# Body-powered above-elbow arm prosthesis, left

**Who and why**
- For adults who have lost the left arm above the elbow and do manual work or run a home. They want an arm that needs no charging.
- Bought by a public limb-fitting service through a tender. Its clinics fit, adjust and repair the arm, and keep stocks of standard parts.

**What it is**
- A socket, elbow, forearm and wrist with a split hook, worked by the wearer's own shoulders, plus a spare gloved hand for social use.

**Targets**
- 500 a year.
- Mass with harness and spare hand: 2.1 kg at most.
- Locked elbow: holds 230 N at 305 mm from the elbow, or 170 N hung in the hook. A push of 70 N under the hook must not lift it.
- Locks within 1° of where the wearer stops, so that a full cup stays level. Unlocks with at most 30 N over 25 mm.
- Elbow moves from 15° to 120° of bend. Unlocked, the forearm hangs and swings in walking.
- A strong wearer lifts 2 kg in the hook.
- Upper arm turns 70° each way.
- Hook opens 60 mm and pinches with 15 N, and more gently on fragile things. Working it over 50 mm of opening takes at most 100 N at the hook.
- Hook turns all round in steps of 20° or finer, and tilts 40° for work near the body.
- Elbow passes a coat sleeve: 110 mm across.

**Must fit**
- 70 mm upper-arm and 50 mm wrist connections; M12 x 1.5 stud for hook and hand; 25 mm webbing; 4 mm cable housing; 4.8 mm ball ends.
- The wearer's stump scan; 270 mm from elbow to wrist.

**Conditions**
- Sweat, rain, washing, dust. ISO 22523; skin contact to ISO 10993.

**Cost and maker**
- Middle price: cost counts, but so do years of service.
- The maker is a small prosthetic-components workshop. Moulds must stay simple at this volume, and nothing may need tooling for one wearer.

## Design

## What the loads ask for

230 N at 305 mm is 70 N m at the elbow. The hook's tip lies 413 mm out, so 170 N there gives the same 70 N m. A push of 70 N upward gives 29 N m. These two figures size the lock and the end stops.

Lifting is a separate case, because the shoulders do it: 2 kg at 413 mm is 8.1 N m.

## An elbow that locks anywhere

| Option | At the brief's limits | Verdict |
|---|---|---|
| Toothed sector, 28 mm radius | 1° accuracy needs 2° steps, so a 1 mm pitch. 2.5 kN on a tooth 0.5 x 10 mm is 500 MPa in shear | Needs several fine teeth in mesh, which dirt can prevent |
| Wrap spring of 4 x 1.4 mm wire | 17 mm of drum takes about 11 turns. At friction 0.05 they multiply the initial grip by 18 | Too dependent on friction |
| Wrap spring of 4 x 0.6 mm wire, doubled near its anchor | 19.1 turns, or 120 rad, multiply it by 160 | Chosen |

The forearm's axle carries a solid 22 mm drum. The spring is wound 0.45 mm under size and grips with about 0.87 N m. At friction 0.05 that becomes 139 N m.

At 70 N m the anchored end pulls with 70 / 0.013 = 5.4 kN. The thin wire alone would carry 2240 MPa. A 0.8 mm doubler, brazed along the first four turns, brings this to 960 MPa. A lighter spring of the same hand, anchored at its opposite end, stops the forearm from being pushed up.

Each spring's free leg carries an adjustable tappet. A cam between them lifts both by 1.5 mm to unlock. The next pull lets them drop, so the wearer needn't hold the cable. The lever's cable eye sits at 11.5 mm and swings 112°, which takes 19 mm of cable.

Under overload a leg travels toward the cam's flat and the spring lets go. The tappets are set on a rig, for 80 N m down and 35 N m up.

The anchor's pull also loads the bearings. The bush next to it takes about 4.9 kN, or 52 MPa on bronze. Anchor and bush sit in the same half of the frame, so most of this force closes within one piece.

At the ends of travel a dog on the axle meets two frame lugs. 30 N m gives 1.9 kN on 14 mm², about 140 MPa. Rubber plugs take the knock first.

## Lifting with the shoulders

The flexion cable runs over a bollard on the forearm, which keeps it in front of the elbow. At 90° it passes at 27 to 33 mm, depending on the upper arm's turn. So 1 kg needs 120 to 150 N, and 2 kg up to 300 N.

Without help, the forearm's own weight would add about 1.6 N m, or up to 60 N. A wound spring in the forearm carries it through a belt round the elbow ball. A plain drum would pull as hard on a hanging arm as on a level one. Two eccentric cams therefore give most torque near 90° and little when the arm hangs. A thumbwheel and a 25:1 worm set the spring for hook or hand.

## Hook and wrist

A hook that closes by cable would need 15 x 108 / 35 = 46 N held all the time, even while the wearer works the elbow. So springs close it and the cable opens it. Two springs of 39 N on a 27 mm lever give 2.1 N m, or 20 N at the tips. A selector moves their lower ends past centre, for about 9 N.

| Axis | It must bear | What bears it |
|---|---|---|
| Upper-arm turn | Everyday side loads | Clamp with acetal liner; 0 to 5 N m, an estimate |
| Wrist tilt | 170 N at 138 mm, wrist turned a quarter: 23.5 N m | Hardened core; 2.2 kN on a tooth, about 120 MPa in shear |
| Tilt pins | The same moment, with the hook's cable lever on top | 1.2 kN on 4 mm pins, 96 MPa |
| Hook opening, 50 mm | 3.7 N m of springs | 88 N of cable on a 42 mm lever |

The wrist has 20 notches round (18° each) and five tilt steps from -15° to 45°. Each has its own button.

## Materials and processes at 500 a year

| Pieces | Material | Process, and what it asks |
|---|---|---|
| Both socket layers | PA12 | Printed from powder to the scan, with no tool; the inner one is sealed for washing |
| Elbow frame, hinge arms, wrist head | Aluminium 7075-T6 | Milled or turned; inner corners take the cutter's radius |
| Axle, lock springs, wrist core | Stainless 420 | Turned, wound or milled, then hardened; drum and spring bores are ground |
| Hook frame, lever, selector | Stainless 304; the frame 17-4PH | Investment cast; only bores, slot and stud are cut |
| Hook fingers | Stainless 420; the lower one 17-4PH | Investment cast with their chequering and brazed in; the upper one is then hardened, the lower one aged with the frame |
| Forearm shell | PA6 | Rotationally moulded closed, then routed open: a cheap mould for a hollow 3 mm wall |
| Elbow covers, wrist cap | ABS | Injection moulded with draft |
| Balancer case | PA6-GF30 | Injection moulded; cross holes are reamed later, so the mould needs no slides |
| Glove, inner hand | Silicone | Pressed round a core and peeled off |
| Hand chassis, finger pair | Stainless 304, 420 | Cut and folded |

Bought: webbing, buckles, hangers, edge trim for the brim, belts, spiral spring, standard screws and pins.

## Three cables, three straps

Each control has its own strap, buckle and hanger, so one can be adjusted without the others.

- **Grip:** a 2 mm cable in 4 mm housing passes behind the socket and outside the elbow. Full opening takes 27 mm. A keyhole coupling on the forearm takes the ball end of hook or hand.
- **Lock:** down the front of the socket into the elbow, where it is screwed into a swivelling nipple.
- **Flexion:** down the body side of the socket, over the bollard to a post on the forearm.

A pin in an arc groove limits the upper-arm turn to 80° each way, so the lock cable can't wind up.

## Building and opening it

1. Braze, harden and grind the springs, put them on the axle and close the frame round them.
2. Run the lock in and set its tappets, then fit the covers.
3. Build the balancer into the forearm, slide the forearm's tenons into hubs on the axle, and fit two end screws.
4. Fit wrist and hook, then the socket, harness and cables.

For service, the forearm slides off once belt, cables and end screws are released. With the inner socket lifted out, four M4 screws free the outer one. The tappets are reached with the ball cover off.

## Check against the brief

| Target | Verdict |
|---|---|
| 2.1 kg | Not shown: 1.9 kg is only a budget; the pieces' masses have to be summed and the arm weighed |
| 230 N at 305 mm, 170 N in the hook | Met in the hook by static calculation: 170 N puts 233 MPa into the 9.8 mm relief of its stud and 200 MPa or more into the ferrule that holds the lower finger, where cast 304 would yield at about 205 MPa. So the hook frame and its lower finger are cast in 17-4PH, and aged together after brazing; it then yields above 600 MPa. Even the finger's 6.4 mm spigot alone, with 170 N at 65 mm, would see only 430 MPa. The relief's sharp corners still need a radius, and a fatigue sum with that notch. The lock itself is set above the load; both to be tested |
| 70 N upward | Lock set to 85 N; to be tested |
| Lock within 1° | Stepless; about 0.8° of wind-up with 2 kg, to be tested |
| Unlock, 30 N over 25 mm | Travel met, 19 mm; force estimated at 25 N, to be tested |
| Elbow 15° to 120° | Met, 10° to 135° |
| Forearm hangs free | Estimated to hang at 16°; to be tested |
| Lift 2 kg | To be tested; it takes up to 300 N plus housing friction, which is beyond many wearers. If strong ones fail too, the bollard must move further forward |
| Upper-arm turn 70° | Met, 80° |
| Hook 60 mm, 15 N, gentler setting | Met by calculation: 70 mm, 20 N, 9 N |
| 100 N for 50 mm | Met at the hook, 88 N; housing friction comes on top |
| Wrist steps 20°, tilt 40° | Met with the hook: 18°, 45° |
| 110 mm across | Met, 98 mm over the cable fittings |
| Standard fittings, 270 mm forearm | Met for 70 and 50 mm, M12 x 1.5, 4.8 mm balls and 270 mm. Missed by the rear strap (20 mm webbing) and the hand's housing (3.2 mm), which must become 25 and 4 mm |
| Sweat, rain, washing, dust | Open: the elbow covers have no seals. The lock's friction must be measured wet, soapy and dusty, and seals added if it drifts |
| ISO 22523, ISO 10993 | To be tested |
| Middle price, years of service | Not costed: parts, moulds and labour are to be added up. Lock, cables and springs need a cycle test |

The trade-offs I accept, except the first, which stays open:

- The lock depends on one traction grease, with friction of 0.08 to 0.1. A slicker oil lowers the load at which it lets go: at friction 0.05 the wire stretches nearly twice as far, so 80 N m down and 35 N m up become roughly 43 and 20. So the caps on both ends of the elbow's axle say "NO OIL" in raised letters, upright when the arm hangs, and an oiled lock must be washed out, regreased and load-tested before it is worn again. A warning can't stop a loaded arm from dropping: a longer and thicker doubler, on a longer drum, must cut the stretch until an oiled lock holds 70 N m with the same play at the tappets. With the right grease it then lets go only above 110 N m, which anchor, bushes and frame must be made to bear.
- Each spring is ground to its drum and each lock is set by hand, which costs labour.
- At the full 70 N m the forearm sinks by about 7° as the wire stretches.
- The spare hand is too wide for the 45° tilt.

I won't release the arm until the hook frame and its brazed finger have been tested under the 170 N.

design.py (build123d, millimetres) builds the pieces and their assembly, and ends with product, the parts list, where each made piece names the folder of its shop programs. Its other words: bodies: what moves as one, the first standing still; joins: how the copies of a body hold; joints: a tree, each at 0 in the pose drawn; stops: copies that meet at the end of a range; loops: pins that close a linkage; couples: gears, screws, belts and cables; followers: pushed along until they touch; springs: their two ends; cables: drawn only; order: each copy with the way it comes from, and how far; show: about six seconds of the product at work; stands: false if it is held, hung or bolted down; mounted: what a wall, door or bench holds; pushed: stays until it is moved on; slings: cloth or cord fast to two bodies; bends: pressed aside as the other moves; carries: the load of its use; yearly: how many are made in a year; spec: the ratings, loads, sizes and flows of such a product; tools: tool points with their payload. Part 1 of 5:

FILE: design.py
"""Body-powered above-elbow arm prosthesis, left, with a split hook and a spare gloved hand.

The upper arm stands along z, the forearm points toward -x, and the body lies toward +y.
"""

from functools import cache
from math import acos, asin, atan2, cos, degrees, hypot, pi, radians, sin, sqrt, tan

from build123d import *


PRESS = 0.03  # holes are reamed so much under size for a pressed dowel, and so much over for a running one

# ---------------------------------------------------------------- Axes and links
ELBOW_HEIGHT = 156.8
TURNTABLE_SWING = 80
ELBOW_POSE, ELBOW_RANGE = 75, (10, 135)
WRIST_X = -270  # the wrist ring's face, from the elbow axis
WRIST_STEPS, FLEX_STEPS = 20, (-15, 0, 15, 30, 45)
HOOK_OPENING = 38  # degrees: 70 mm at the tips for 27 mm of cable
HAND_OPENING, HAND_SQUEEZE = 26, 1.5  # degrees: 75 mm between fingers and thumb; and how far they may close on after their tips meet
HAND_AT, HAND_TURN = (-68, -122, -84), (-10, -15, 30)  # the spare hand: its cuff from the elbow; yaw, pitch and roll

# ---------------------------------------------------------------- Socket, about the elbow axis
RING_Z, RING_D, RING_FLANGE = 22, 70, 3.5  # the 70 mm upper-arm connection
RING_SLEEVE_D, RING_BORE, RING_TOP, RING_FLOOR, RING_GROOVES = 63.6, 59, 42, 4, (28, 32.5, 37)
# The socket comes off the elbow with its ring: with the inner socket out, four screws are reached through the ring's cap
RING_PILOT, NECK_SCREW_R, NECK_SCREW_WAY = (22, 18, 1.5), 15.5, 8.4  # the pilot: diameter, bore, length
RING_LIP = (27.5, 0.3, 2)  # the socket's lip over ring and cap: radius, gap, height
SOCKET_WALL, LINER_WALL, LINER_GAP, BRIM = 3, 1.4, 0.3, 8
# The soft brim stands on the outer socket's edge, and rolls over the inner socket's: its cover on top and on the skin side, its sections, and its joint
BRIM_COVER, BRIM_PAD, BRIM_SECTIONS, BRIM_JOINT = 2, 1.3, 96, 0.78
SOCKET_ROUNDS = [  # z, centre y, radius
    (RING_Z + RING_FLANGE, 0, 35), (45, 0, 37.5), (70, -1, 41.5), (100, -2, 46.5), (135, -1, 51.5), (165, 1, 54)]
SOCKET_WINGS = [  # z, then x, y of twelve points: from the outer side round by the back, the armpit and the front
    (190, (0, -53), (27, -45), (47, -25), (53, 3), (47, 31), (27, 52), (0, 60), (-28, 52), (-48, 31), (-55, 3), (-48, -25), (-27, -46)),
    (212, (0, -52), (27, -44), (46, -23), (52, 7), (47, 40), (28, 66), (-4, 75), (-35, 65), (-55, 39), (-58, 7), (-48, -23), (-27, -44)),
    (234, (0, -50), (26, -42), (45, -18), (51, 18), (47, 62), (28, 103), (-18, 118), (-66, 102), (-75, 60), (-62, 18), (-50, -18), (-28, -42)),
    (258, (0, -48), (25, -39), (43, -13), (50, 28), (46, 78), (30, 130), (-32, 152), (-90, 130), (-85, 78), (-66, 28), (-51, -13), (-28, -39)),
    (284, (0, -44), (23, -35), (41, -10), (48, 31), (45, 82), (30, 135), (-33, 158), (-92, 135), (-85, 82), (-65, 31), (-50, -10), (-27, -36)),
    (310, (0, -39), (20, -30), (37, -7), (45, 33), (43, 83), (28, 135), (-32, 158), (-88, 135), (-81, 83), (-62, 33), (-47, -7), (-25, -31)),
    (335, (0, -31), (17, -23), (32, -2), (40, 35), (39, 84), (25, 135), (-30, 158), (-81, 135), (-74, 84), (-56, 35), (-42, -2), (-22, -24))]
BRIM_LINES = {  # x: the brim's edge as y, z, from the outer side over the wing to the armpit
    -110: [(-70, 312), (-20, 315), (25, 318), (58, 317), (86, 302), (101, 272), (91, 251), (66, 236), (47, 223), (50, 210), (70, 204), (120, 200)],
    70: [(-70, 293), (-20, 303), (25, 315), (65, 323), (97, 317), (111, 288), (101, 256), (74, 236), (54, 223), (55, 210), (74, 204), (120, 200)]}
LINER_END = [(66, 6), (68, 15), (73, 24), (82, 32), (94, 39), (108, 44)]  # z, radius of the stump's end
SOCKET_SCREWS = {  # a point inside the socket, and the way from it to the screw
    "front wing": ((0, 61, 280), (-1, 0, 0)), "side": ((0, 0, 226.5), (-0.5, -0.87, 0)), "back": ((0, 0, 226), (0.79, -0.61, 0)),
    "rear wing": ((0, 83, 286), (1, 0, 0)), "grip cable": ((0, 0, 210), (1, 0.1, 0)), "flexion cable": ((0, 0, 140), (-0.15, 1, 0))}
SEAT_RISE, WASHER = 0.15, (9, 4.3, 0.8)
NUT_HEAD, NUT_BARREL_D, NUT_SEAT, NUT_SPANNER = (12, 1), 6, 3.7, 8.6  # flat nuts, sunk flush with the inner socket's skin side
NUT_BOSS_D, NUT_BOSS_DEPTH = 15, 2.3  # the inner socket's boss under each nut lies in a recess of the outer
VALVE_Z, VALVE_TURN, VALVE_TILT = 79, 10, 9
VALVE_D, VALVE_BORE, VALVE_LENGTH, VALVE_FLANGE, PLUG_HEIGHT, PLUG_SQUEEZE = 25, 21, 8, 1.2, 6.3, 0.3
VALVE_NECK = 36  # the inner socket's neck, as long as it is before it is trimmed to the bowl

# ---------------------------------------------------------------- Harness
WEBBING = 1.2
LAYER = WEBBING + 0.2  # from one layer of a doubled strap to the next
TAB_THICK, TAB_EYE, TAB_WIDTH, TAB_SLOT, TAB_LENGTH = 2.5, 8, 28, 16, 32
TAB_CABLE_WAY = (7.5, 2.6)  # under sleeve and strap: where it starts, and its width
HARNESS_RING_AT, HARNESS_RING_FACES, HARNESS_RING_R, HARNESS_RING_WIRE = (30, 172, 173), (-0.6, -0.75, 0.28), 18, 6.5
FRONT_STRAP = [  # x, y, z, and half its width as a vector
    (-79, 77, 323, -7.5, 10, 0), (-71, 92, 336, -9, 8.5, 0), (-54, 112, 333, -10, 7.5, 0), (-34, 131, 315, -10, 7.5, 0)]
REAR_STRAP = [(52, 127, 292, 1, -2, 8), (54, 139, 279, 5, 1, 3), (55, 156, 271, 1, 4, 4), (52, 166, 250, 5, -4, 0), (46, 165, 215, 6, -5, 0)]
ARMPIT_STRAP = [
    (26, 196, 140, 9, -7, -5), (28, 224, 98, 8, -7, -6), (30, 241, 74, 8, -6, -6), (34, 260, 44, 6, 6, 0), (38, 284, 8, -3, 8, 5), (42, 306, -30, -8, 7, 2),
    (44, 309, -46, -8, 7, 0)]
ARMPIT_PAD = [(44, 309, -48, -9, 8, -1), (50, 290, -72, -9, 7, -6), (58, 266, -92, -8, 6, -8), (66, 240, -106, -6, 5, -10), (74, 214, -110, -3, 3, -12)]
ARMPIT_RETURN = [(82, 186, -100, 0, 0, -12), (84, 160, -66, 7, -6, -8), (76, 142, 0, 10, -8, 0), (60, 140, 80, 10, -7, -1), (48, 148, 134, 8, -6, 3)]
PAD_THICK = 6
# Each cable has a control strap of its own. Spreading the shoulders pulls the ring, and with it the grip strap; swinging the stump forward pulls the
# flexion strap, which leaves the armpit loop further down. The elastic front strap is sewn to the lock strap behind its buckle, and the lock cable runs
# under it: dropping the shoulder stretches the one and pulls the other. Each: where its doubled length starts, its way and its width's way
CONTROL_STRAPS = {"grip": ((60, 136, 197), (0, -0.83, 0.55), (0, 0.55, 0.83)), "flexion": ((47, 130, 112), (-0.45, -0.6, 0.66), (0.81, -0.58, 0)),
                  "lock": ((12, 161, 226), (-0.45, -0.31, 0.83), (0.8, -0.6, 0))}
CONTROL_BUCKLE, CONTROL_HANGER, HANGER_LENGTH, GRIP_STRAP_ANGLE, LOCK_STRAP_ANGLE = 28, 52, 20, 15, 105
CABLE_D, HOUSING_D = 2, 4
RETAINER_THICK, RETAINER_SEAT, RETAINER_EYE, RETAINER_SLEEVE, RETAINER_BARREL, RETAINER_RISE = 2.2, 1.2, 7, (13, 28), 6.3, 4.3
ANCHOR_D, ANCHOR_WAIST, ANCHOR_FLANGE = 6, 2.3, (10, 0.9)  # the flexion cable's post on the forearm
# A bollard on the same hinge arm keeps that cable in front of the elbow. Both legs of the loop lie in its groove, and are crimped 40 mm above it
BOLLARD_AT, BOLLARD_D, BOLLARD_STEM, BOLLARD_FLANGE, BOLLARD_GROOVE, BOLLARD_SINK = (-19, 3), 16, 7.3, (20, 0.9), 4.3, (8, 3.6)
COUPLING_BARREL, COUPLING_ENDS = (6.5, 13), (3.2, 10)
KEYHOLE_Z, KEYHOLE_D, KEYHOLE_ANGLE, KEYHOLE_DEPTH, KEYHOLE_SLOT = -1, 5, 55, 1.35, 3.3  # takes the ball end of hook or hand
LOCK_COUPLING, LOCK_COUPLING_THREAD = (6, 17), (0.4, 6)
BALL_END_D, BALL_END_LENGTH, BALL_END_BORE = 4.8, 16, 8  # the standard 3/16 inch ball terminal

# ---------------------------------------------------------------- Elbow covers
BALL_R, COLLAR_R, COVER_WALL, SEAM, DRAFT = 33, 34, 1.8, 0.2, 0.6
BELT_WIDTH, BELT_THICK, BELT_GAP, BELT_SCREW_Z, BELT_LUG_HALF, BELT_LUG_X = 11, 0.5, 6.2, 11, 4, -24
CLAMP_PROUD, CLAMP_CROWN = 0.6, 70
OUTLET_Z, OUTLET_TURN, OUTLET_D, OUTLET_DIMPLE = 17, 21, 5, (6, 0.7)
COLLAR_SCREW_X, COLLAR_SEAT, COLLAR_BOSS_D = 15.5, 24.8, 6.6
BALL_SCREW_X, BALL_SEAT = 11, -12

# ---------------------------------------------------------------- Turntable clamp and elbow frame
NECK_D, NECK_Z, BEAD_D, BEAD_Z = 40, 15.8, 43.4, (16.5, 19)
FRAME_R, FRAME_Z, CLAMP_GAP, LEG_RELIEF = 31, (13.5, 21.9), 1, (21, 1)
# The clamp grips the bead through an acetal liner. Disc springs under the friction screw give it two thirds of a turn from free to 240 N and 5 N m.
FRICTION_LINER, DISC_SPRINGS = 1, (6, 3.2, 2)
CLAMP_SCREW_X, CLAMP_SCREW_Z, CLAMP_EAR, CLAMP_THREAD, CLAMP_SLOT, FRAME_FILLET = 27, 17.7, 7, 8.5, 6.35, 1.7
TURN_PIN_R, TURN_PIN_D, TURN_GROOVE_Z = 25.5, 4, 19.8
CHEEK, INNER_CHEEK_Y, OUTER_CHEEK_Y, CHEEK_STEP = 5, 13, -19.1, (24.8, 16)  # beyond that radius the inner cheek ends at that y, under the ball
BUSH_D, BUSH_FLANGE, BUSH_PRESS = 18, (22, 1.5), 0.04
AXLE_D, JOURNAL_D, AXLE_HEX, AXLE_NECK_D, AXLE_FILLET, AXLE_SHOULDER, AXLE_END = 16, 15.88, 14, 14, 0.6, 25.7, 31.8
AXLE_BORE, AXLE_BORE_DEPTH = 8.8, 11.5
# A tenon of each hinge arm lies in the groove of a hub on the axle: with the end screws out the forearm slides off, and the frame can be opened.
TENON_WIDTH, TENON_Y, END_SCREW_SEAT = 16, 32, 36.3
END_SCREW, END_SCREW_HEAD, END_SCREW_KEY, END_SCREW_RELIEF, END_THREAD = (10, 1.25, 12), (18, 2), 5, 2, 9.5
# The end stops bear 30 N m, at 140 MPa: a dog on the axle's hexagon lies flat on a lug of the frame. A rubber plug in each lug takes the knock
# first; the lug keeps it from being squeezed by more than a fifth.
DOG_Y, DOG_HUB_D, DOG_R, DOG_HALF, DOG_FILLET, DOG_STEP = 19.6, 21, 20, 4.5, 2.5, (17, 23.4)  # beyond that radius it ends at that y
STOP_FACE, STOP_BACK, STOP_TOP = (11.5, 20), 5, 23.2
BUMPER_AT, BUMPER_D, BUMPER_PROUD = 15.2, 5, 1

# ---------------------------------------------------------------- Elbow lock
# Two wrap springs of thin flat wire grip one solid drum at any angle. Their bores are ground to suit it, and each spring's anchor keeps its coils on it.
# Drum, springs, cam and both bushes take one water-resistant traction grease (cycloaliphatic base oil, friction 0.08 to 0.1) and nothing else:
# no oil, and no grease with molybdenum disulphide, graphite or PTFE.
DRUM_D, DRUM_Y, DRUM_CHAMFER = 22, (-19, 7.5), 0.3
LOCK_WIRE, LOCK_GRIP, LOCK_PITCH, LOCK_TURNS, LOCK_START_Y = (4, 0.6), 0.45, 0.62, 19, -18
LEG_START, LEG_LUG, LEG_LUG_FOOT, LEG_LUG_DEPTH, LEG_SLOT, LEG_PLAY = 75, (10.7, 13.7), (5.5, 1.3), 5.5, 4.2, 0.05
LOCK_NIPPLE, BRAZE_GAP = (7, 4.6), 0.05
COUNTER_WIRE, COUNTER_GRIP, COUNTER_PITCH, COUNTER_TURNS, COUNTER_START_Y = (3.5, 0.4), 0.55, 0.42, 16, -1.35
COUNTER_END, COUNTER_LEG, COUNTER_PIN, COUNTER_BOSS = 310, 12.5, (6, 9), (10.5, 7.9, 16)  # the boss: diameter, face, and floor of its hole
LOCK_DOUBLER, LOCK_DOUBLED_PITCH, LOCK_DOUBLED_TURNS = (LOCK_WIRE[0], 0.8), 1.6, 4
COUNTER_DOUBLER, COUNTER_DOUBLED_PITCH, COUNTER_DOUBLED_TURNS = (COUNTER_WIRE[0], 0.3), 0.85, 3
# Each free leg ends in a block with a tappet screw and a lock nut. Under load a leg travels toward the cam's flat, and lets go when it bears on it.
# On a rig, run in and warm, where friction is least, the tappets are set to let go at 80 and 35 N m, which leaves about 2.7 mm of play. They are reached
# with the ball off, and their 3 mm of travel take up the scatter of the ground sizes and 0.02 mm of wear.
TAPPET_FACE, TAPPET_HEAD, TAPPET_LENGTH, TAPPET_RELIEF, TAPPET_SHIFT = 6, (6, 2), 11, (2.2, 1.3), 0.6  # the head: across flats, height
LEG_BLOCK, LEG_BLOCK_NOSE = (10.5, 5, 3.5), 3
# A pull of 19 mm at 25 N turns the cam a quarter: its lobes lift both tappets by 1.5 mm. At the next pull the tappets drop off them.
# The lever swings 22 degrees more than a tooth: 13 are lost to the cam's play, 9 are to spare.
CAM_DISTANCE, CAM_ANGLE, CAM_FLAT, CAM_LOBE, CAM_DROP, CAM_FILLETS = 22.8, 210, 3, 7.5, 4, (2.5, 1.25)
CAM_Y, CAM_PIN_D, CAM_SHOULDER = (-4.9, 3.9, 8.7, 10.4), 4, 18  # the faces of lobes, hub and ratchet
RATCHET_TEETH, RATCHET_TIP, RATCHET_ROOT, RATCHET_FILLET = 4, 5.5, 3.7, 0.85
# The pawl lies against the lever, 1.4 mm clear of the drum, and turns on a stud that is pressed into the lever: 39 N give 45 MPa there.
LEVER_Y, LEVER_HUB, LEVER_ARM, LEVER_FILLET = (10.45, 12.65), (6.8, 0.3), 3, 1.7
LEVER_R, LEVER_SWING, LEVER_CABLE_ANGLE, LEVER_PAWL_ANGLE, LEVER_STOP_R = 11.5, 112, -16, -66, (13.3, 7)
# The cable is screwed into a nipple, which swivels in the lever's fork.
FORK_D, FORK_FOOT, FORK_SLIT, FORK_SAW, CABLE_NIPPLE = 6.4, 8.7, (9.6, 11.8), 16, (4.2, 3, 0.5)  # the nipple: barrel, pilot and its length
PAWL_SHEET, PAWL_R, PAWL_EYE_D, PAWL_NOSE, PAWL_REST, PAWL_POST = 1.52, 9, 5.4, 50, 0.6, (7.8, 22)  # the post: radius and angle from the pivot
PAWL_LIFT, LEG_LIFT = 12, 4.2  # degrees
PAWL_PIN, PAWL_PIN_HEAD, LOCK_PIN_D, LOCK_PIN_HOLE = (3, 2.5), (4.4, 0.65), 2, 1.98  # the pin: journal and shank
# It draws the cable back with 1.5 to 6 N, at 1060 MPa at most.
LEVER_WIRE, LEVER_COIL_R, LEVER_PITCH, LEVER_TURNS, LEVER_LEGS, LEVER_PRELOAD, LEVER_SPRING_Y = 0.7, 6, 0.72, 4, (8, 14), 45, 8

# ---------------------------------------------------------------- Forearm, along -x from the elbow axis
SHELL_WALL, SHELL_END = 3, WRIST_X + 1.5
SHELL_ROWS = [  # x, half width, top, bottom, flatness of the flanks
    (-275, 27.5, 27.5, 27.5, 0), (-262, 27.5, 27.5, 27.5, 0), (-248, 27.5, 27.5, 27.5, 0), (-218, 28.5, 29.5, 27.5, 0), (-190, 30.5, 31, 29, 0),
    (-165, 33.5, 32, 33, 0.1), (-140, 37, 32, 38.5, 0.4), (-115, 40, 32, 41, 0.7), (-85, 42, 33, 42, 1), (-55, 42, 33, 41, 1),
    (-25, 42, 33, 39.5, 1), (8, 42, 33, 37, 1)]
SCOOP, SCOOP_FLOOR = [(22, 36.5), (122, 53)], 20  # height and radius of the room for the socket in full flexion
SHELL_MOUTH = [(-82, 0), (-79, 11), (-72, 20), (-59, 30), (-45, 35), (-28, 37)]  # half of the oval opening
SHELL_RIM, SHELL_HEEL = [(-52, 22), (-13, 12)], (0, 2)
# The arms are set in a jig and bedded in polyurethane adhesive; the bed and the shell's open flanks take up the scatter of its wall
ARM_Y, ARM_HALF, ARM_HEAD_R, ARM_LENGTH = (34.3, 38.6), 10, 13, 92
ARM_POCKETS, ARM_POCKET_D, ARM_SCREW_X, ARM_RECESS, ARM_DIMPLES = (-34, -46, -57, -68), 8, -34, 0.5, [(-50, -8), (-50, 8)]
FLANK_PLUG_AT, FLANK_PLUG_HEAD, FLANK_HOLE = (-65, -15.5), (9, 1.8), 5  # a black plug inside the far flank; its hole is a spare for a cable guide
CAP_WALL, CAP_FACE = 1.5, 40.7
CAP_PEG_GRIP, CAP_PEG_BORE, CAP_PEG_LENGTH = 0.2, 3, 6
# Each cap says NO OIL in raised letters, upright when the arm hangs: their height, the rings of the two Os and their places, then N, I and L
CAP_MARK_RISE, CAP_MARK_RING, CAP_MARK_OS = 0.4, (2.5, 1.6), [(2.6, 3.6), (-3.3, -3.6)]
CAP_MARK_LETTERS = [
    [(-5.1, 1.1), (-5.1, 6.1), (-4.1, 6.1), (-1.9, 2.7), (-1.9, 6.1), (-1, 6.1), (-1, 1.1), (-2, 1.1), (-4.2, 4.5), (-4.2, 1.1)],
    [(0.4, -6.1), (1.3, -6.1), (1.3, -1.1), (0.4, -1.1)],
    [(2.5, -1.1), (2.5, -6.1), (5.8, -6.1), (5.8, -5.2), (3.4, -5.2), (3.4, -1.1)]]

# ---------------------------------------------------------------- Forearm balancer
# Wound to carry the hook it gives 0.45 N m at 20 degrees, 1 at 60, 1.6 at 90, 1.1 at 120 and 0.65 fully bent. From 16 degrees on that is no more
# than the forearm weighs, so the free arm hangs at the side.
ROLLER_AT, ROLLER_R = (-32, -25), 5
CAMS_AT, ELBOW_CAM, SPRING_CAM = (-72, -15), (17, 4.5, 165), (12, 7, 55)  # radius, throw and its direction
ELBOW_CAM_Y, SPRING_CAM_Y, SPRING_BELT_WIDTH = (-6.5, 6.5), (6.5, 15.8), 7
BELT_ENDS = {"elbow cam": 205, "spring cam": -58, "barrel": 150}
# Each end is folded round a spring pin and slid sideways into a keyhole. Its two plies pass the throat, and are sewn together beyond it.
BELT_PIN, BELT_LAP, BEAD_DEPTH, BEAD_HOLE, BEAD_THROAT = (2.5, 1.5), 7, 3, 3.9, 1.6
BARREL_AT, BARREL_R, BARREL_WALL, BARREL_Y, BARREL_LID = (-120, -16), 15.5, 1.8, (-3.3, 16.2), (28.8, 1.5)
SPIRAL_STRIP, SPIRAL_TURNS, SPIRAL_Y, SPIRAL_TURN, ARBOR_D, ARBOR_SLIT = 0.5, 6, (-1.5, 14), 164, 8, 0.8
MODULE, WHEEL_TEETH, WHEEL_WIDTH, WORM_D, WORM_LENGTH, WORM_Y, BACKLASH = 0.8, 25, 6, 10, 10, -9.5, 0.15
WORM_SHANK_D, WORM_BEARING_Z, WORM_FLAT = 6, (-31.5, -23), 2.2
# The thumbwheel is a dish with a wing across it, level with the shell: finger and thumb wind it with 9 N each.
THUMBWHEEL_D, THUMBWHEEL_Z, THUMBWHEEL_FLOOR, THUMBWHEEL_WING = 27, (-40, -31.6), (6.3, 7.9), (3, 3.2)  # the wing: its width, and the fall of its ends
CASE_INSIDE, CASE_WALL, CASE_FLOOR, CASE_X, CASE_TOP, CASE_PIN_D = 16.5, 2.5, -30, (-128, -25), -9, 4
CASE_PIN_LENGTH, CASE_PIN_KNURL = 40, 3.5
CASE_BARS, CASE_FEET, SPOT_FACE = [(-108, -91), (-51, -42)], [(-94.5, 8), (-46.5, 0)], (6, 0.6)

# ---------------------------------------------------------------- Wrist: z runs outward from the ring's face, x is up
WRIST_D, WRIST_CAP_D, WRIST_CAP_Z, WRIST_WINDOW = 50, 55, (-1.3, 12), (-12.3, 17.6)  # the 50 mm wrist connection
WRIST_RING_LENGTH, WRIST_BORE, WRIST_HUB_LENGTH, WRIST_NOTCH = 12, 40, 14.5, (3.6, 22.7, 3)
RING_SCREW_Z, RING_SCREW_ANGLES, RING_SCREW_SINK = -7.5, (90, 180), 7.1  # on the inner side and underneath
HEAD_D, HEAD_TOP, HEAD_GROOVE, WRIST_SCREWS, WRIST_SINK = 52, 10.2, (7.7, 9.2), (15.3, 8), 6.8
CORE_R, CORE_WIDTH, CORE_FLAT, CORE_Z, TRUNNION_D, TRUNNION_X = 12, 19.4, 10, 5, 4, 7
CORE_STOP, CORE_FILLET, FLEX_NOTCH = (10.8, -20, 3), 1.7, (1.7, 9.7)
FLEX_SLIDE_THICK, FLEX_SLIDE_HALF, FLEX_TRAVEL, FLEX_PEGS = 1.52, 12.7, 2.1, (8, -21.2)
BUTTON_TOP, SIDE_BUTTON, TOP_BUTTON, TURN_TRAVEL = 7, (20, 28.5, -19.3), (9, 29.5, 24), 3  # half width, radius, inner face
TURN_TOOTH_FLANK = 0.7
BUTTON_SPRING_D, BUTTON_SPRING_WIRE, BUTTON_SPRING_Z, BUTTON_SPRING_LENGTH = 3.6, 0.4, 3.7, 10
STUD, STUD_RELIEF, STUD_SHOULDER_D = (12, 1.5, 12.5), 3, 16  # the M12 x 1.5 stud of hook and hand
# Each stud seats on a shim, which is faced at the fitting (0.1 mm for 24 degrees) until hook lever or thumb stands on top at 4 N m, and is then bonded to
# its shoulder. A set screw with a brass tip adds 3 N m; a load in the hook turns it with 1.9 N m. The key reaches it from 15 degrees of flexion
STUD_SHIM, STUD_SCREW_Z, STUD_SCREW, STUD_SCREW_TIP = 1.5, 5.5, (4, 3), (2.5, 1)

# ---------------------------------------------------------------- Hook, about its pivot
HOOK_NECK_D, HOOK_NECK, HOOK_COLLAR, FORK_R, FORK_HALF, FORK_SLOT, FORK_BACK = 13, 18.5, 1.5, 11, 7.5, 4.25, 10.2
HOOK_LEVER_HALF, HOOK_HUB_R, HOOK_PIVOT_D, HOOK_BUSH_D = 4, 9, 6, 8
HOOK_BASE, HOOK_BASE_TILT, HOOK_BASE_THICK, HOOK_BASE_HALF = (-33, 4), 12, 3, 7
CABLE_EYE, UPPER_POST = (-24, 35), (-23.8, 17)
EYE_LENGTH, EYE_SOCKET, EYE_SLOT = 5, (5, 2.6), 3.6  # the socket for the 3/16 inch ball terminal; its shank drops into the slot, and swings in it
SELECTOR_AT, SELECTOR_ARM, SELECTOR_ANGLES, SELECTOR_TAB = (-22.5, -9), 16.7, (231, 326), (-42, -29.5)  # strong and light, each past centre
PIVOT_GRIP, PIVOT_DISH, CLIP_GROOVE = 2 * FORK_HALF + 0.05, (6, 0.6), 0.75
POST_D, POST_BALL_D, POST_GROOVE, POST_WAIST, SPRING_BAR = 6, 8.4, 1.5, 3.2, (4, 20)
CAP_STEM, CAP_STEM_RELIEF, CAP_KEY = (2, 0.4, 4.5), (1.5, 1.3), (1.5, 1.6)  # the outer half of each post's ball screws off, for the spring
SPRING_LOOP = 4.7  # the springs of hook and hand end in reduced hooks of this mean diameter, which carry 1160 MPa wide open
# On the strong setting the pair pinches with 20 N, and 89 N of cable open it by 50 mm; on the light one 9 N and 29 N.
HOOK_SPRING_Y, HOOK_SPRING_D, HOOK_SPRING_WIRE, HOOK_SPRING_COILS, HOOK_SPRING_LEAD = 16, 9.5, 1.4, 19, 6.6
JAW_AT, JAW_FALL, JAW_CANT = (-40, 0, 12.6), 0.09, 0.25  # the plane in which the fingers meet
UPPER_SOCKET, LOWER_SOCKET, FERRULE_D, SPIGOT = (-40, 0, 15.8), (-43.5, 0, -9.5), 8.6, (6.5, 8)
UPPER_FINGER = [  # in the jaws' plane: x, y, z, radius
    (-12, -2, 2.8, 4), (-24, -5.3, 2.7, 4), (-36, -8.5, 2.6, 4), (-48, -11, 2.6, 4), (-59, -11, 2.6, 4), (-67, -2, 2.5, 3.9), (-68.5, 11, 2.3, 3.6),
    (-66.5, 22, 2, 3.2), (-63.5, 30, 1.8, 2.8)]
LOWER_FINGER = [
    (-14, -7.3, -19.8, 4), (-22, -12.5, -21.5, 4), (-33, -17, -22.2, 4), (-47, -17.5, -14.2, 4), (-60, -12, -5.2, 4), (-67, -2, -2.7, 3.9), (-68.5, 11, -2.3, 3.6),
    (-66.5, 22, -2, 3.2), (-63.5, 30, -1.8, 2.8)]
CHEQUER_PITCH, CHEQUER_DEPTH = 2.6, 0.5

# ---------------------------------------------------------------- Spare hand, along -x from its cuff
# The cuff ends where it begins to curl in, so that it strips off its core
GLOVE_WALL, GLOVE_CUFF, INNER_HAND_WALL, INNER_HAND_CUFF, HAND_GAP = 1.2, -1, 1.9, -2, 0.05
PALM_ROWS = [  # x, then y, z of eight points: from the back of the hand round by the little finger's side, the palm and the thumb's side
    (4, (0, 24), (-17, 17), (-24, 0), (-17, -17), (0, -24), (17, -17), (24, 0), (17, 17)),
    (-4, (0, 27), (-19, 19), (-27, 0), (-19, -19), (0, -27), (19, -19), (27, 0), (19, 19)),
    (-13, (0, 27), (-19, 19), (-27, 0), (-19, -19), (0, -27), (19, -19), (27, 0), (19, 19)),
    (-28, (1, 26), (-19, 17), (-27, -1), (-19, -19), (1, -26), (23, -21), (32, -1), (23, 19)),
    (-43, (3, 26), (-22, 16), (-34, -4), (-23, -22), (2, -28), (29, -26), (39, -3), (28, 20)),
    (-59, (5, 27), (-23, 16), (-38, -4), (-25, -21), (4, -26), (33, -24), (44, -1), (32, 22)),
    (-75, (8, 26), (-19, 16), (-35, -2), (-22, -16), (7, -17), (34, -14), (45, 5), (34, 22)),
    (-90, (12, 22), (-7, 15), (-16, 3), (-9, -7), (11, -8), (32, -5), (40, 8), (31, 20)),
    (-100, (14, 16), (3, 12), (-4, 6), (2, 0), (14, 0), (27, 2), (32, 9), (25, 15))]
FINGER_ROWS = {  # x, y, z, half width, half height
    "index": [(-56, 24, 8, 9, 9), (-78, 31, 11, 11.5, 11.5), (-101, 32, 10.5, 10.3, 10.5), (-124, 29.5, 2.5, 9.5, 9.5), (-141, 27, -13, 9, 8.5),
              (-149, 25.5, -25, 8.3, 7.5)],
    "middle": [(-58, 9, 11, 9, 9), (-81, 11, 13.5, 11, 11.5), (-103, 11, 12, 10, 10.5), (-125, 9.7, 3.5, 9.5, 9.5), (-142, 8.3, -12.5, 9, 8.5),
               (-150, 7.5, -25, 8.3, 7.5)],
    "ring": [(-58, -5, 8, 9, 9), (-81, -7, 9.5, 10, 10.5), (-101, -8.5, 8, 9, 10), (-118, -9.2, 2, 8.8, 9.3), (-136, -9.7, -9, 8.4, 8.3), (-147, -10, -18, 8, 7)],
    "little": [(-48, -20, -1, 8, 9), (-69, -25, 0, 10, 10.5), (-87, -26.5, 0, 8.7, 9.3), (-101, -27.2, -2.5, 8.2, 8.3), (-117, -27.3, -9, 7.7, 7.3),
               (-128, -27, -14, 7.3, 6.5)],
    "thumb": [(-32, 9, -7, 12, 12), (-53, 17, -21, 17, 17), (-76, 19, -38, 14, 14.5), (-102, 19, -47.5, 11.5, 11.5), (-125, 18, -46.5, 10.5, 10), (-144, 16.2, -38.6, 9.5, 8)]}
NAIL_ROWS = [(-8, 0.9, 2.6, 0.5), (-5, 1, 4.6, 1.6), (0, 1.6, 4.8, 1.9), (2, 2.2, 4.2, 1.7)]  # along the finger, under its back, half width, half height
CREASES, CREASE_DEPTH, CREASE_WIDTH, CREASE_BOW = (0.575, 0.6, 0.625, 0.8, 0.825), 0.3, 1.2, 13  # shares of a finger's length
FINGER_TIPS = -128  # beyond it thumb, index and middle finger of the inner hand are solid round their bones
HAND_BASE_X, HAND_BASE_D, HAND_NECK, HAND_HOUSING_D = (-11, -6), 47.2, 8, 3.2
# The cable's housing is bonded into a slanted hole of the base, and leaves by a notch in the cuff on the thumb's side. The hand is fitted thumb up, so
# that the housing lies by the wrist's flexion axis, and stays clear of the cap as the hand swings
HAND_CABLE_HOLE, CUFF_NOTCH = [(12, 13.5), (16.5, 9)], ((0.5, 2), 11)
# The mechanism under the glove
CHASSIS_SHEET, CHASSIS_Y, CHASSIS_HALF, CHASSIS_SCREWS, BONE_SHEET, HAND_PIN_D = 1.52, (7.7, 19.9), 9, (13.8, 4.5), 1.9, 4
KNUCKLE, THUMB_ROOT, HAND_CRANK, CRANK_ANGLES = (-74, -3), (-50, -13), 7, (48, 202)
FINGER_PAIR_Y, FINGER_BRIDGE, HAND_HORN = (7.9, 29.4), (-88, -80, 18), (-72, 16)
FINGER_BEND, LINK_WIDTH, LINK_PIN = 1.5 * BONE_SHEET, 5.6, (3, 12)
# The spring presses the tips together with 7 N, and pinches with 13 N wide open; 100 N of cable open the bare hand by 50 mm.
THUMB_TAIL, THUMB_TAIL_ANGLE, HAND_SPRING_PIN = 22, 100, (-19, 5)
HAND_SPRING_D, HAND_SPRING_WIRE, HAND_SPRING_COILS, HAND_SPRING_LEAD = 10.5, 1.6, 13, 6.6

# ---------------------------------------------------------------- Cable runs: about the elbow, then along forearm, hook and hand
# Between its retainers the grip cable's housing is 290 mm long, and bows out behind the socket; the turntable's inward stop takes 280.
GRIP_START, GRIP_HOUSING = [(60, 40, 260), (57, 14, 256)], [(71, 21, 153), (86, 28, 113), (72, 6, 78), (32, -33, 56), (4, -47, 26)]
GRIP_HOUSING_END, GRIP_RUN = [(-85, -44.5, 5), (-108, -42.5, 10.5)], [(-160, -31, 18)]
GRIP_COUPLING_AT, HOOK_BALL_AT = ((-231.5, -17.2, 27.6), (1, -0.22, -0.08)), ((-25.25, 0, 35), (1, -0.03, -0.03))  # a place and a direction
FLEXION_HOUSING, FLEXION_RUN = [(6, 78, 163), (-1, 68, 168), (-6.5, 59.5, 163)], [(-9, 49.5, 70), (-8, 47, 35), (-9, 45, 17)]
LOCK_OVER_TAB = [(TAB_LENGTH, 0, 1.4), (TAB_SLOT, 0, 1.4), (8, 0, 4.2), (0, 0, 6.8), (-12, -0.5, 4.5)]
LOCK_START, LOCK_COUPLING_AT = [(-77, 42, 249), (-67, 30, 221)], ((-60, 19, 197), (-0.22, 0.35, 1))
LOCK_RUN, LOCK_INSIDE = [(-55, 15, 150), (-47, 19, 98), (-40, 17, 50)], [(-37, 14, 25), (-31.5, 12.1, 17), (-22, 11, 3.6)]
HAND_HOUSING_INSIDE, HAND_HOUSING = (-21, 9, 16.5), [(-3, 21.5, 4), (1, 28.5, -4), (7, 29.5, -15), (16, 26, -22), (27, 23, -24.5), (38, 21.5, -24.5)]
HAND_BALL_AT = ((54.5, 14.5, -29.5), (-1, 0.42, 0.3))

# ---------------------------------------------------------------- Places and sizes that follow from these


def polar(radius, angle, centre=(0, 0)):
    return centre[0] + radius * cos(radians(angle)), centre[1] + radius * sin(radians(angle))


LOW, SIDES = (Align.CENTER, Align.CENTER, Align.MIN), (1, -1)
LOCK_R, COUNTER_R = (DRUM_D + LOCK_WIRE[0]) / 2, (DRUM_D + COUNTER_WIRE[0]) / 2
CLAMP_GROOVE_R, CLAMP_EARS = BEAD_D / 2 + FRICTION_LINER, {-CLAMP_SCREW_X: CLAMP_EAR, CLAMP_SCREW_X: CLAMP_EAR - DISC_SPRINGS[2]}
CLAMP_BACK = [(-FRAME_R - BELT_THICK, 8), (-FRAME_R - BELT_THICK - 1.25, 4)]
CAM_AT = polar(CAM_DISTANCE, CAM_ANGLE)
LEG_ANGLE = CAM_ANGLE - 90  # the lock spring's free leg leaves the drum here, and the counter spring's opposite
LOCK_SWEEP, COUNTER_SWEEP = 360 * LOCK_TURNS + LEG_ANGLE - LEG_START, 360 * COUNTER_TURNS + COUNTER_END - LEG_ANGLE - 180
LOCK_STRETCHES = [(360 * LOCK_DOUBLED_TURNS, LOCK_DOUBLED_PITCH), (LOCK_SWEEP - 360 * LOCK_DOUBLED_TURNS, LOCK_PITCH)]  # sweep and pitch, toward +y
COUNTER_STRETCHES = [  # close turns, one that opens for the doubler, and the doubled ones
    (COUNTER_SWEEP - 360 * (COUNTER_DOUBLED_TURNS + 1), COUNTER_PITCH), (360, COUNTER_DOUBLED_PITCH), (360 * COUNTER_DOUBLED_TURNS, COUNTER_DOUBLED_PITCH)]
LOCK_RISE, COUNTER_RISE = (sum(pitch * angle / 360 for angle, pitch in stretches) for stretches in (LOCK_STRETCHES, COUNTER_STRETCHES))
LOCK_ANCHORED, COUNTER_ANCHORED = (  # the section of each anchored leg, with its doubler
    (wire[0], wire[1] + BRAZE_GAP + doubler[1]) for wire, doubler in ((LOCK_WIRE, LOCK_DOUBLER), (COUNTER_WIRE, COUNTER_DOUBLER)))
LOCK_WIRE_Y = LOCK_START_Y + (LOCK_ANCHORED[1] - LOCK_WIRE[1]) / 2
FREE_LEGS = {1: (CAM_DISTANCE - TAPPET_SHIFT, LOCK_WIRE_Y + LOCK_RISE), -1: (CAM_DISTANCE + TAPPET_SHIFT, COUNTER_START_Y)}  # to the tappet, and y
NUT_SEATS = {1: DRUM_D / 2 + LOCK_WIRE[0], -1: DRUM_D / 2 + COUNTER_WIRE[0]}  # each block is flush with its leg's outer edge
COUNTER_PIN_AT = polar(COUNTER_LEG, COUNTER_END + 90, polar(COUNTER_R, COUNTER_END))
COUNTER_PIN_Y = COUNTER_START_Y + COUNTER_RISE + COUNTER_WIRE[1] / 2 - COUNTER_ANCHORED[1]
REST_OFFSET = degrees(acos((LEVER_R ** 2 + LEVER_STOP_R[0] ** 2 - (FORK_D + LOCK_PIN_D) ** 2 / 4) / (2 * LEVER_R * LEVER_STOP_R[0])))
STROKE_OFFSET = LEVER_SWING + degrees(asin((LEVER_ARM + LOCK_PIN_D) / 2 / LEVER_STOP_R[1]))
LEVER_STOPS = [polar(radius, LEVER_CABLE_ANGLE + offset, CAM_AT) for radius, offset in zip(LEVER_STOP_R, (-REST_OFFSET, STROKE_OFFSET))]
LOCK_EYE, PAWL_AT = polar(LEVER_R, LEVER_CABLE_ANGLE, CAM_AT), polar(PAWL_R, LEVER_PAWL_ANGLE, CAM_AT)
PAWL_POST_AT, PAWL_FACE = polar(PAWL_POST[0], LEVER_PAWL_ANGLE + PAWL_POST[1], CAM_AT), LEVER_Y[0] - 0.03
DOG_SWING = (ELBOW_RANGE[1] - ELBOW_RANGE[0]) / 2
DOG_ANGLE = 270 + sum(ELBOW_RANGE) / 2 - 90  # on the axle, as the forearm sees it
CHEEK_MIDDLES = (INNER_CHEEK_Y + CHEEK / 2, OUTER_CHEEK_Y - CHEEK / 2)
LEAD_ANGLE = degrees(asin(MODULE / WORM_D))
WORM_LEAD, WHEEL_D = pi * MODULE / cos(radians(LEAD_ANGLE)), WHEEL_TEETH * MODULE / cos(radians(LEAD_ANGLE))
WORM_X = BARREL_AT[0] + (WHEEL_D + WORM_D) / 2
ELBOW_CAM_AT, SPRING_CAM_AT = (polar(throw, angle, CAMS_AT) for _, throw, angle in (ELBOW_CAM, SPRING_CAM))
WRIST_SEAT_END = WRIST_X + WRIST_RING_LENGTH + 3
FLEX_NOTCH_Z = FLEX_SLIDE_THICK / 2 + 0.08 - CORE_Z
POST_BORE = SPRING_BAR[1] / 2 - HOOK_LEVER_HALF + 0.8
LOWER_POST = polar(SELECTOR_ARM, SELECTOR_ANGLES[0], SELECTOR_AT)
JAW = Plane(JAW_AT, x_dir=(1, 0, JAW_FALL), z_dir=(-JAW_FALL, -JAW_CANT, 1))
FINGER_CRANK, THUMB_CRANK = (polar(HAND_CRANK, angle, pivot) for angle, pivot in zip(CRANK_ANGLES, (KNUCKLE, THUMB_ROOT)))
THUMB_TAIL_AT = polar(THUMB_TAIL, THUMB_TAIL_ANGLE, THUMB_ROOT)
THUMB_Y, HAND_SHOULDER = CHASSIS_Y[1] - 0.2, HAND_BASE_X[1] - HAND_BASE_X[0] + HAND_NECK
LINK_Y = (FINGER_PAIR_Y[0] + BONE_SHEET + 0.15, THUMB_Y - BONE_SHEET - 0.15)
HAND_CABLE_WAY = [(x, *place) for x, place in zip(HAND_BASE_X, HAND_CABLE_HOLE)]
FLAT_NUT_LENGTH, STRAP_NUT_LENGTH = NUT_SEAT - 0.2, NUT_SEAT + TAB_THICK
RETAINER_BUSH_LENGTH = SHELL_ROWS[-1][1] + 0.02 - ARM_Y[1]
KEYHOLE_WAY = Vector(sin(radians(KEYHOLE_ANGLE)), 0, cos(radians(KEYHOLE_ANGLE)))

ELBOW = Pos(0, 0, ELBOW_HEIGHT)
FOREARM = ELBOW * Rot(0, ELBOW_POSE - 90, 0)
WRIST_IN_FOREARM = Pos(WRIST_X, 0, 0) * Rot(0, -90, 0)
WRIST = FOREARM * WRIST_IN_FOREARM
HOOK = FOREARM * Pos(WRIST_X - CORE_Z - CORE_FLAT - STUD_SHIM - HOOK_NECK, 0, 0)
HAND = ELBOW * Pos(HAND_AT) * Rot(0, 0, HAND_TURN[0]) * Rot(0, HAND_TURN[1], 0) * Rot(HAND_TURN[2], 0, 0)

# ---------------------------------------------------------------- Shapes that several pieces share


def across(y):
    """The side-view plane at y: sketch x is x, sketch y is z, and it faces -y."""
    return Plane.XZ.offset(-y)


def at(place, y):
    """A place of the side view, at that y."""
    return Vector(place[0], y, place[1])


def toward(point, way):
    """The place of a round piece that stands at point with its z along way."""
    return Plane(point, z_dir=way).location


def half_section(points):
    """The (radius, z) outline of a round piece."""
    return Plane.XZ * rounded(points)


def rounded(points):
    """A polygon; a third number rounds that corner."""
    face = Face(Wire.make_polygon([p[:2] for p in points]))
    for x, y, radius in (p for p in points if len(p) == 3):
        face = face.fillet_2d(radius, [face.vertices().sort_by_distance((x, y))[0]])
    return face if face.normal_at().Z > 0 else -face


def rod(diameter, start, end):
    way = Vector(end) - Vector(start)
    return Solid.make_cylinder(diameter / 2, way.length, Plane(start, z_dir=way))


def drilled(diameter, depth, above=1):
    """A blind hole along z from 0, with the drill's point."""
    radius = diameter / 2
    return Solid.revolve(half_section([(0, -above), (radius, -above), (radius, depth), (0, depth + radius / tan(radians(59)))]), 360, Axis.Z)

def peg(diameter, root, tip):
    """A moulded boss or core pin: it narrows by the draft toward its tip."""
    way = Vector(tip) - Vector(root)
    return Solid.make_cone(diameter / 2, diameter / 2 - way.length * tan(radians(DRAFT)), way.length, Plane(root, z_dir=way))


def bar(start, end, width):
    """A round-ended bar of the sketch plane, from one centre to the other."""
    a, b = Vector(start), Vector(end)
    side = (b - a).normalized().cross(Vector(0, 0, 1)) * width / 2
    ahead = (b - a).normalized() * width / 2
    return Face(Wire([Edge.make_line(a + side, b + side), Edge.make_three_point_arc(b + side, b + ahead, b - side),
                      Edge.make_line(b - side, a - side), Edge.make_three_point_arc(a - side, a - ahead, a + side)]))


def arc_slot(centre, radius, start, end, width):
    """A round-ended slot along an arc, counter-clockwise from the angle start."""
    rims = [Edge.make_three_point_arc(*(polar(radius + side * width / 2, angle, centre) for angle in (start, (start + end) / 2, end))) for side in (1, -1)]
    ends = [Edge.make_three_point_arc(rims[0] @ t, polar(width / 2, angle + turn, polar(radius, angle, centre)), rims[1] @ t)
            for t, angle, turn in ((0, start, -90), (1, end, 90))]
    face = Face(Wire([*rims, *ends]))
    return face if face.normal_at().Z > 0 else -face


def between(rows, steps):
    """Rows at finer steps, on curves that pass through the given ones and never overshoot them."""
    rates = [[v - u for u, v in zip(a, b)] for a, b in zip(rows, rows[1:])]
    slopes = [rates[0], *([2 * p * q / (p + q) if p * q > 0 else 0 for p, q in zip(a, b)] for a, b in zip(rates, rates[1:])), rates[-1]]
    finer = []
    for a, b, start, end in zip(rows, rows[1:], slopes, slopes[1:]):
        for t in (k / steps for k in range(steps)):
            finer.append([(1 + 2 * t) * (1 - t) ** 2 * u + t * (1 - t) ** 2 * p + t * t * (3 - 2 * t) * v + t * t * (t - 1) * q for u, v, p, q in zip(a, b, start, end)])
    return [*finer, list(rows[-1])]


def skin(rings, inset=0.0):
    """A smooth solid through closed rings of points. An inset moves its surface inward by that wall."""
    sections = []
    for k, ring in enumerate(rings):
        before, after = rings[max(k - 1, 0)], rings[min(k + 1, len(rings) - 1)]
        count = len(ring)
        normal = sum((ring[i - 1].cross(ring[i]) for i in range(count)), Vector()).normalized()
        points = []
        for i, point in enumerate(ring):
            inward = normal.cross(ring[(i + 1) % count] - ring[i - 1]).normalized()
            run = after[i] - before[i]
            points.append(point + inward * inset * min(hypot(1, run.dot(inward) / run.dot(normal)), 1.8))
        sections.append(Wire([Edge.make_spline(points, periodic=True, parameters=list(range(count + 1)))]))
    return Solid.make_loft(sections)


def digit(rows, inset=0.0, side=(0, 1, 0), square=False):
    """A finger through rows (x, y, z, half width, half height), with a round tip about its last row. With square, it starts square to x."""
    rows = between(rows, 2)
    centres = [Vector(row[:3]) for row in rows]
    sections = []
    for k, row in enumerate(rows):
        way = (centres[min(k + 1, len(rows) - 1)] - centres[max(k - 1, 0)]).normalized()
        way = Vector(-1, 0, 0) if square and k == 0 else way
        plane = Plane(centres[k], x_dir=Vector(side) - way * way.dot(Vector(side)), z_dir=way)
        sections.append((plane, row[3] - inset, row[4] - inset))
    plane, width, height = sections[-1]
    sections += [(plane.offset(width * sin(radians(a))), width * cos(radians(a)), height * cos(radians(a))) for a in (20, 40, 58, 72, 83)]
    return skin([[plane.from_local_coords((w * cos(radians(a)), h * sin(radians(a)))) for a in range(90, 450, 45)] for plane, w, h in sections])


def ribbon_frames(rows):
    """Webbing through rows (x, y, z, half its width as a vector), at finer steps: centre, half width and normal."""
    rows = [list(row) for row in rows]
    for before, row in zip(rows, rows[1:]):  # keep each edge on its own side
        if Vector(before[3:]).dot(Vector(row[3:])) < 0:
            row[3:] = [-v for v in row[3:]]
    centres, halves = zip(*((Vector(row[:3]), Vector(row[3:])) for row in between(rows, 3)))
    ways = [centres[min(k + 1, len(centres) - 1)] - centres[max(k - 1, 0)] for k in range(len(centres))]
    return [(centre, half, way.cross(half).normalized()) for centre, half, way in zip(centres, halves, ways)]


def ribbon(frames, lift=0.0):
    """A layer of webbing, so far off the frames."""
    return Solid.make_loft([Wire.make_polygon([centre + half * a + normal * (lift + b * WEBBING / 2) for a, b in ((1, 1), (-1, 1), (-1, -1), (1, -1))])
                            for centre, half, normal in frames])


def wrap(wheels, last, thickness):
    """The side view of a belt that starts at a point, runs round wheels (centre, radius; negative: clockwise) and ends at the angle last."""
    normals = []
    for (a, ra), (b, rb) in zip(wheels, wheels[1:]):
        normals.append(degrees(atan2(b[1] - a[1], b[0] - a[0]) - acos((ra - rb) / hypot(b[0] - a[0], b[1] - a[1]))))
    normals.append(last + 180 * (wheels[-1][1] < 0))
    sides = []
    for shift in (thickness / 2, -thickness / 2):
        edges = []
        for (a, ra), (b, rb), arrive, leave in zip(wheels, wheels[1:], normals, normals[1:]):
            sweep = (leave - arrive) % 360 - 360 * (rb < 0)
            edges.append(Edge.make_line(polar(ra + shift, arrive, a), polar(rb + shift, arrive, b)))
            edges.append(Edge.make_three_point_arc(*(polar(rb + shift, arrive + sweep * t, b) for t in (0, 0.5, 1))))
        sides.append(edges)
    ends = [Edge.make_line(sides[0][k] @ t, sides[1][k] @ t) for k, t in ((0, 0), (-1, 1))]
    face = Face(Wire([*sides[0], *sides[1], *ends]))
    return face if face.normal_at().Z > 0 else -face


def coil_path(centre, radius, pitch, y, start, sweep, legs):
    """A coil about the y axis with two straight legs. It winds counter-clockwise in the side view from the angle start, and advances toward +y by the pitch."""
    if pitch < 0:
        return [edge.mirror(across(y)) for edge in coil_path(centre, radius, -pitch, y, start, sweep, legs)]
    plane = Plane(at(centre, y), x_dir=at(polar(1, start), 0), z_dir=(0, 1, 0))
    count = round(sweep / 180)
    step = sweep / count
    coil = [plane.location * Pos(0, 0, k * pitch * step / 360) * Rot(0, 0, -k * step) * Edge.make_helix(pitch, pitch * step / 360, radius, lefthand=True)
            for k in range(count)]
    first, last = (at(polar(1, angle + 90), 0) for angle in (start, start + sweep))
    return [Edge.make_line(coil[0] @ 0 - first * legs[0], coil[0] @ 0), *coil, Edge.make_line(coil[-1] @ 1, coil[-1] @ 1 + last * legs[1])]


def wound(path, wire):
    return Solid.sweep(Face(Wire.make_circle(wire / 2, Plane(path[0] @ 0, z_dir=path[0] % 0))), Wire(path))


def wound_flat(path, wire):
    """Flat wire, wound on edge about y: a length for each edge of the path."""
    starts = [Plane(edge @ 0, x_dir=(0, 1, 0), z_dir=Vector((edge % 0).X, 0, (edge % 0).Z)) for edge in path]
    return [Solid.sweep(start * Face.make_rect(*wire[::-1]), edge, is_frenet=edge.geom_type != GeomType.LINE) for start, edge in zip(starts, path)]


# ---------------------------------------------------------------- Standard parts


def socket_screw(head, size, length, key):
    """A screw whose head has the half section given, with its hexagon socket."""
    top = max(p[1] for p in head)
    with BuildPart() as screw:
        revolve(half_section([(0, top), *head, (size / 2, 0.12 * size - length), (0.38 * size, -length), (0, -length)]))
        with BuildSketch(Plane.XY.offset(top)):
            RegularPolygon(key / 2, 6, major_radius=False)
        extrude(amount=-0.4 * size, mode=Mode.SUBTRACT)
    return screw.part


@cache
def make_cap_screw(length):
    return socket_screw([(2.5, 3), (2.75, 2.7), (2.75, 0), (1.5, 0)], 3, length, 2.5)


@cache
def make_button_screw(size, length):
    radius, height, key = {2.5: (2.35, 1.4, 1.5), 3: (2.85, 1.65, 2), 4: (3.8, 2.2, 2.5)}[size]
    return socket_screw([(0.42 * radius, height), (0.78 * radius, 0.7 * height, 0.9 * radius), (radius, 0.15 * height), (radius, 0), (size / 2, 0)], size, length, key)


@cache
def make_countersunk_screw(length):
    return socket_screw([(3.36, 0), (1.5, -1.86)], 3, length, 2)


def make_cam_screw():
    shank = CAM_PIN_D / 2 - 0.02
    return socket_screw([(3.2, 3), (3.5, 2.7), (3.5, 0), (shank, 0), (shank, -CAM_SHOULDER), (1.5, -CAM_SHOULDER)], 3, CAM_SHOULDER + 4.5, 2)


def make_tapping_screw():
    with BuildPart() as screw:
        revolve(half_section([(0, 2.4), (1.8, 2.4), (2.75, 1.4), (2.75, 0), (1.45, 0), (1.45, -7.2), (0.3, -9.5), (0, -9.5)]))
        with BuildSketch(Plane.XY.offset(2.4)):
            Rectangle(3, 0.7)
            Rectangle(0.7, 3)
        extrude(amount=-1.3, mode=Mode.SUBTRACT)
    return screw.part


@cache
def make_dowel(diameter, length):
    with BuildPart() as dowel:
        Cylinder(diameter / 2, length, align=LOW)
        chamfer(dowel.edges().filter_by(GeomType.CIRCLE), diameter / 10)
    return dowel.part


def make_thin_nut():
    with BuildPart() as nut:
        with BuildSketch():
            RegularPolygon(2.75, 6, major_radius=False)
            Circle(1.5, mode=Mode.SUBTRACT)
        extrude(amount=1.5)
        revolve(half_section([(0, 0), (2.75, 0), (3.35, 0.35), (3.35, 1.15), (2.75, 1.5), (0, 1.5)]), mode=Mode.INTERSECT)
    return nut.part


def make_clip():
    with BuildPart() as clip:
        with BuildSketch():
            Circle(5.5)
            Circle(2.5, mode=Mode.SUBTRACT)
            Polygon((0, -2), (6, -3), (6, 3), (0, 2), align=None, mode=Mode.SUBTRACT)
        extrude(amount=0.7)
    return clip.part


def tension_spring(outside, wire, length, lead):
    """Along z from 0: the coils as a plain tube, and at each end a reduced hook, drawn shut, that leads so far out of them."""
    with BuildPart() as spring:
        with Locations((0, 0, lead)):
            add(sleeve(outside, outside - 2 * wire, length - 2 * lead))
        for end, way in ((0, 1), (length, -1)):
            with Locations((0, 0, end + way * SPRING_LOOP / 2)):
                Torus(SPRING_LOOP / 2, wire / 2, rotation=(90, 0, 0))
            add(rod(0.9 * wire, (0, 0, end + way * SPRING_LOOP), (outside / 2 - 0.55 * wire, 0, end + way * (lead + 0.6 * wire))))
        Cylinder(outside, length, align=LOW, mode=Mode.INTERSECT)
    return spring.part


def hooked(first, second, reach):
    """The ends of a spring whose loops lie round two pins."""
    way = (second - first).normalized()
    return first - way * reach, second + way * reach


def sleeve(outside, bore, length):
    with BuildPart() as tube:
        Cylinder(outside / 2, length, align=LOW)
        Cylinder(bore / 2, length, align=LOW, mode=Mode.SUBTRACT)
    return tube.part


# ---------------------------------------------------------------- Socket


def round_row(z, y, radius):
    return [z, *(v for angle in range(-90, 270, 30) for v in polar(radius, angle, (0, y)))]


@cache
def socket_rings(stump=False):
    """The outer socket's sections; with stump, they close below in the stump's end."""
    rounds = [round_row(*row) for row in SOCKET_ROUNDS]
    if stump:
        rounds = [round_row(z, -2, radius + SOCKET_WALL) for z, radius in LINER_END] + rounds[-2:]
    wings = [[z, *(v for point in points for v in point)] for z, *points in SOCKET_WINGS]
    return [[Vector(x, y, row[0]) for x, y in zip(row[1::2], row[2::2])] for row in between(rounds + wings, 2)]


@cache
def socket_body(inset=0.0):
    return skin(socket_rings(), inset)


@cache
def above_brim(drop):
    """All that lies beyond the brim, lowered by drop; less in the armpit."""
    sections = []
    for x, line in BRIM_LINES.items():
        points = [Vector(x, y, z) for y, z in line]
        ways = [(points[min(k + 1, len(points) - 1)] - points[max(k - 1, 0)]).normalized() for k in range(len(points))]
        points = [p + Vector(0, w.Z, -w.Y) * (drop if p.Z > 230 else drop * 0.7) for p, w in zip(points, ways)]
        corners = [points[-1], Vector(x, 200, 200), Vector(x, 200, 360), Vector(x, -70, 360), points[0]]
        sections.append(Wire([Edge.make_spline(points), *(Edge.make_line(a, b) for a, b in zip(corners, corners[1:]))]))
    return Solid.make_loft(sections, ruled=True)


def surface_plane(body, origin, way, along):
    """The plane that touches a body where a ray from inside leaves it, with its x toward along."""
    hits = [hit for face in body.faces() for hit in face.find_intersection_points(Axis(origin, way))]
    point, normal = max(hits, key=lambda hit: hit[0].dot(Vector(way)))
    normal = normal if normal.dot(Vector(way)) > 0 else -normal
    return Plane(point, x_dir=Vector(along) - normal * normal.dot(Vector(along)), z_dir=normal)


@cache
def screw_seat(name):
    along = {"front wing": (0, 0.2, 1), "rear wing": (0, 1, 0.3), "grip cable": (0, 0.2, -1), "flexion cable": (-0.08, 0, -1)}.get(name, (0, 0, 1))
    return surface_plane(socket_body(), *SOCKET_SCREWS[name], along)


@cache
def valve_seat():
    outward = Vector(polar(1, 180 + VALVE_TURN))
    mouth = surface_plane(socket_body(), (0, 0, VALVE_Z), outward, (0, 0, 1)).origin
    return Plane(mouth, z_dir=outward - Vector(0, 0, tan(radians(VALVE_TILT)))).offset(0.1)


def make_outer_socket():
    foot, seat, (lip, gap, height) = RING_Z + RING_FLANGE, RING_SLEEVE_D / 2 + 0.15, RING_LIP
    with BuildPart() as socket:
        add(socket_body())
        add(skin([[p - Vector(0, 0, 1) for p in socket_rings()[0]], *socket_rings()[1:]], SOCKET_WALL), mode=Mode.SUBTRACT)
        revolve(half_section([(seat, foot), (seat + 2, foot), (seat + 4, RING_TOP + 4), (lip, RING_TOP + height), (lip, RING_TOP + gap),
                              (seat, RING_TOP + gap)]))  # the seat of the ring
        add(above_brim(BRIM), mode=Mode.SUBTRACT)
        for name in SOCKET_SCREWS:
            with Locations(screw_seat(name)):
                Cylinder(NUT_BARREL_D / 2 + 0.1, 12, mode=Mode.SUBTRACT)
            with Locations(screw_seat(name).offset(0.05 - NUT_BOSS_DEPTH - 2)):
                Cylinder(NUT_BOSS_D / 2 + LINER_GAP, 4, mode=Mode.SUBTRACT)
        with Locations(valve_seat()):
            Cylinder(VALVE_D / 2 + 0.1, 24, mode=Mode.SUBTRACT)
    return socket.part
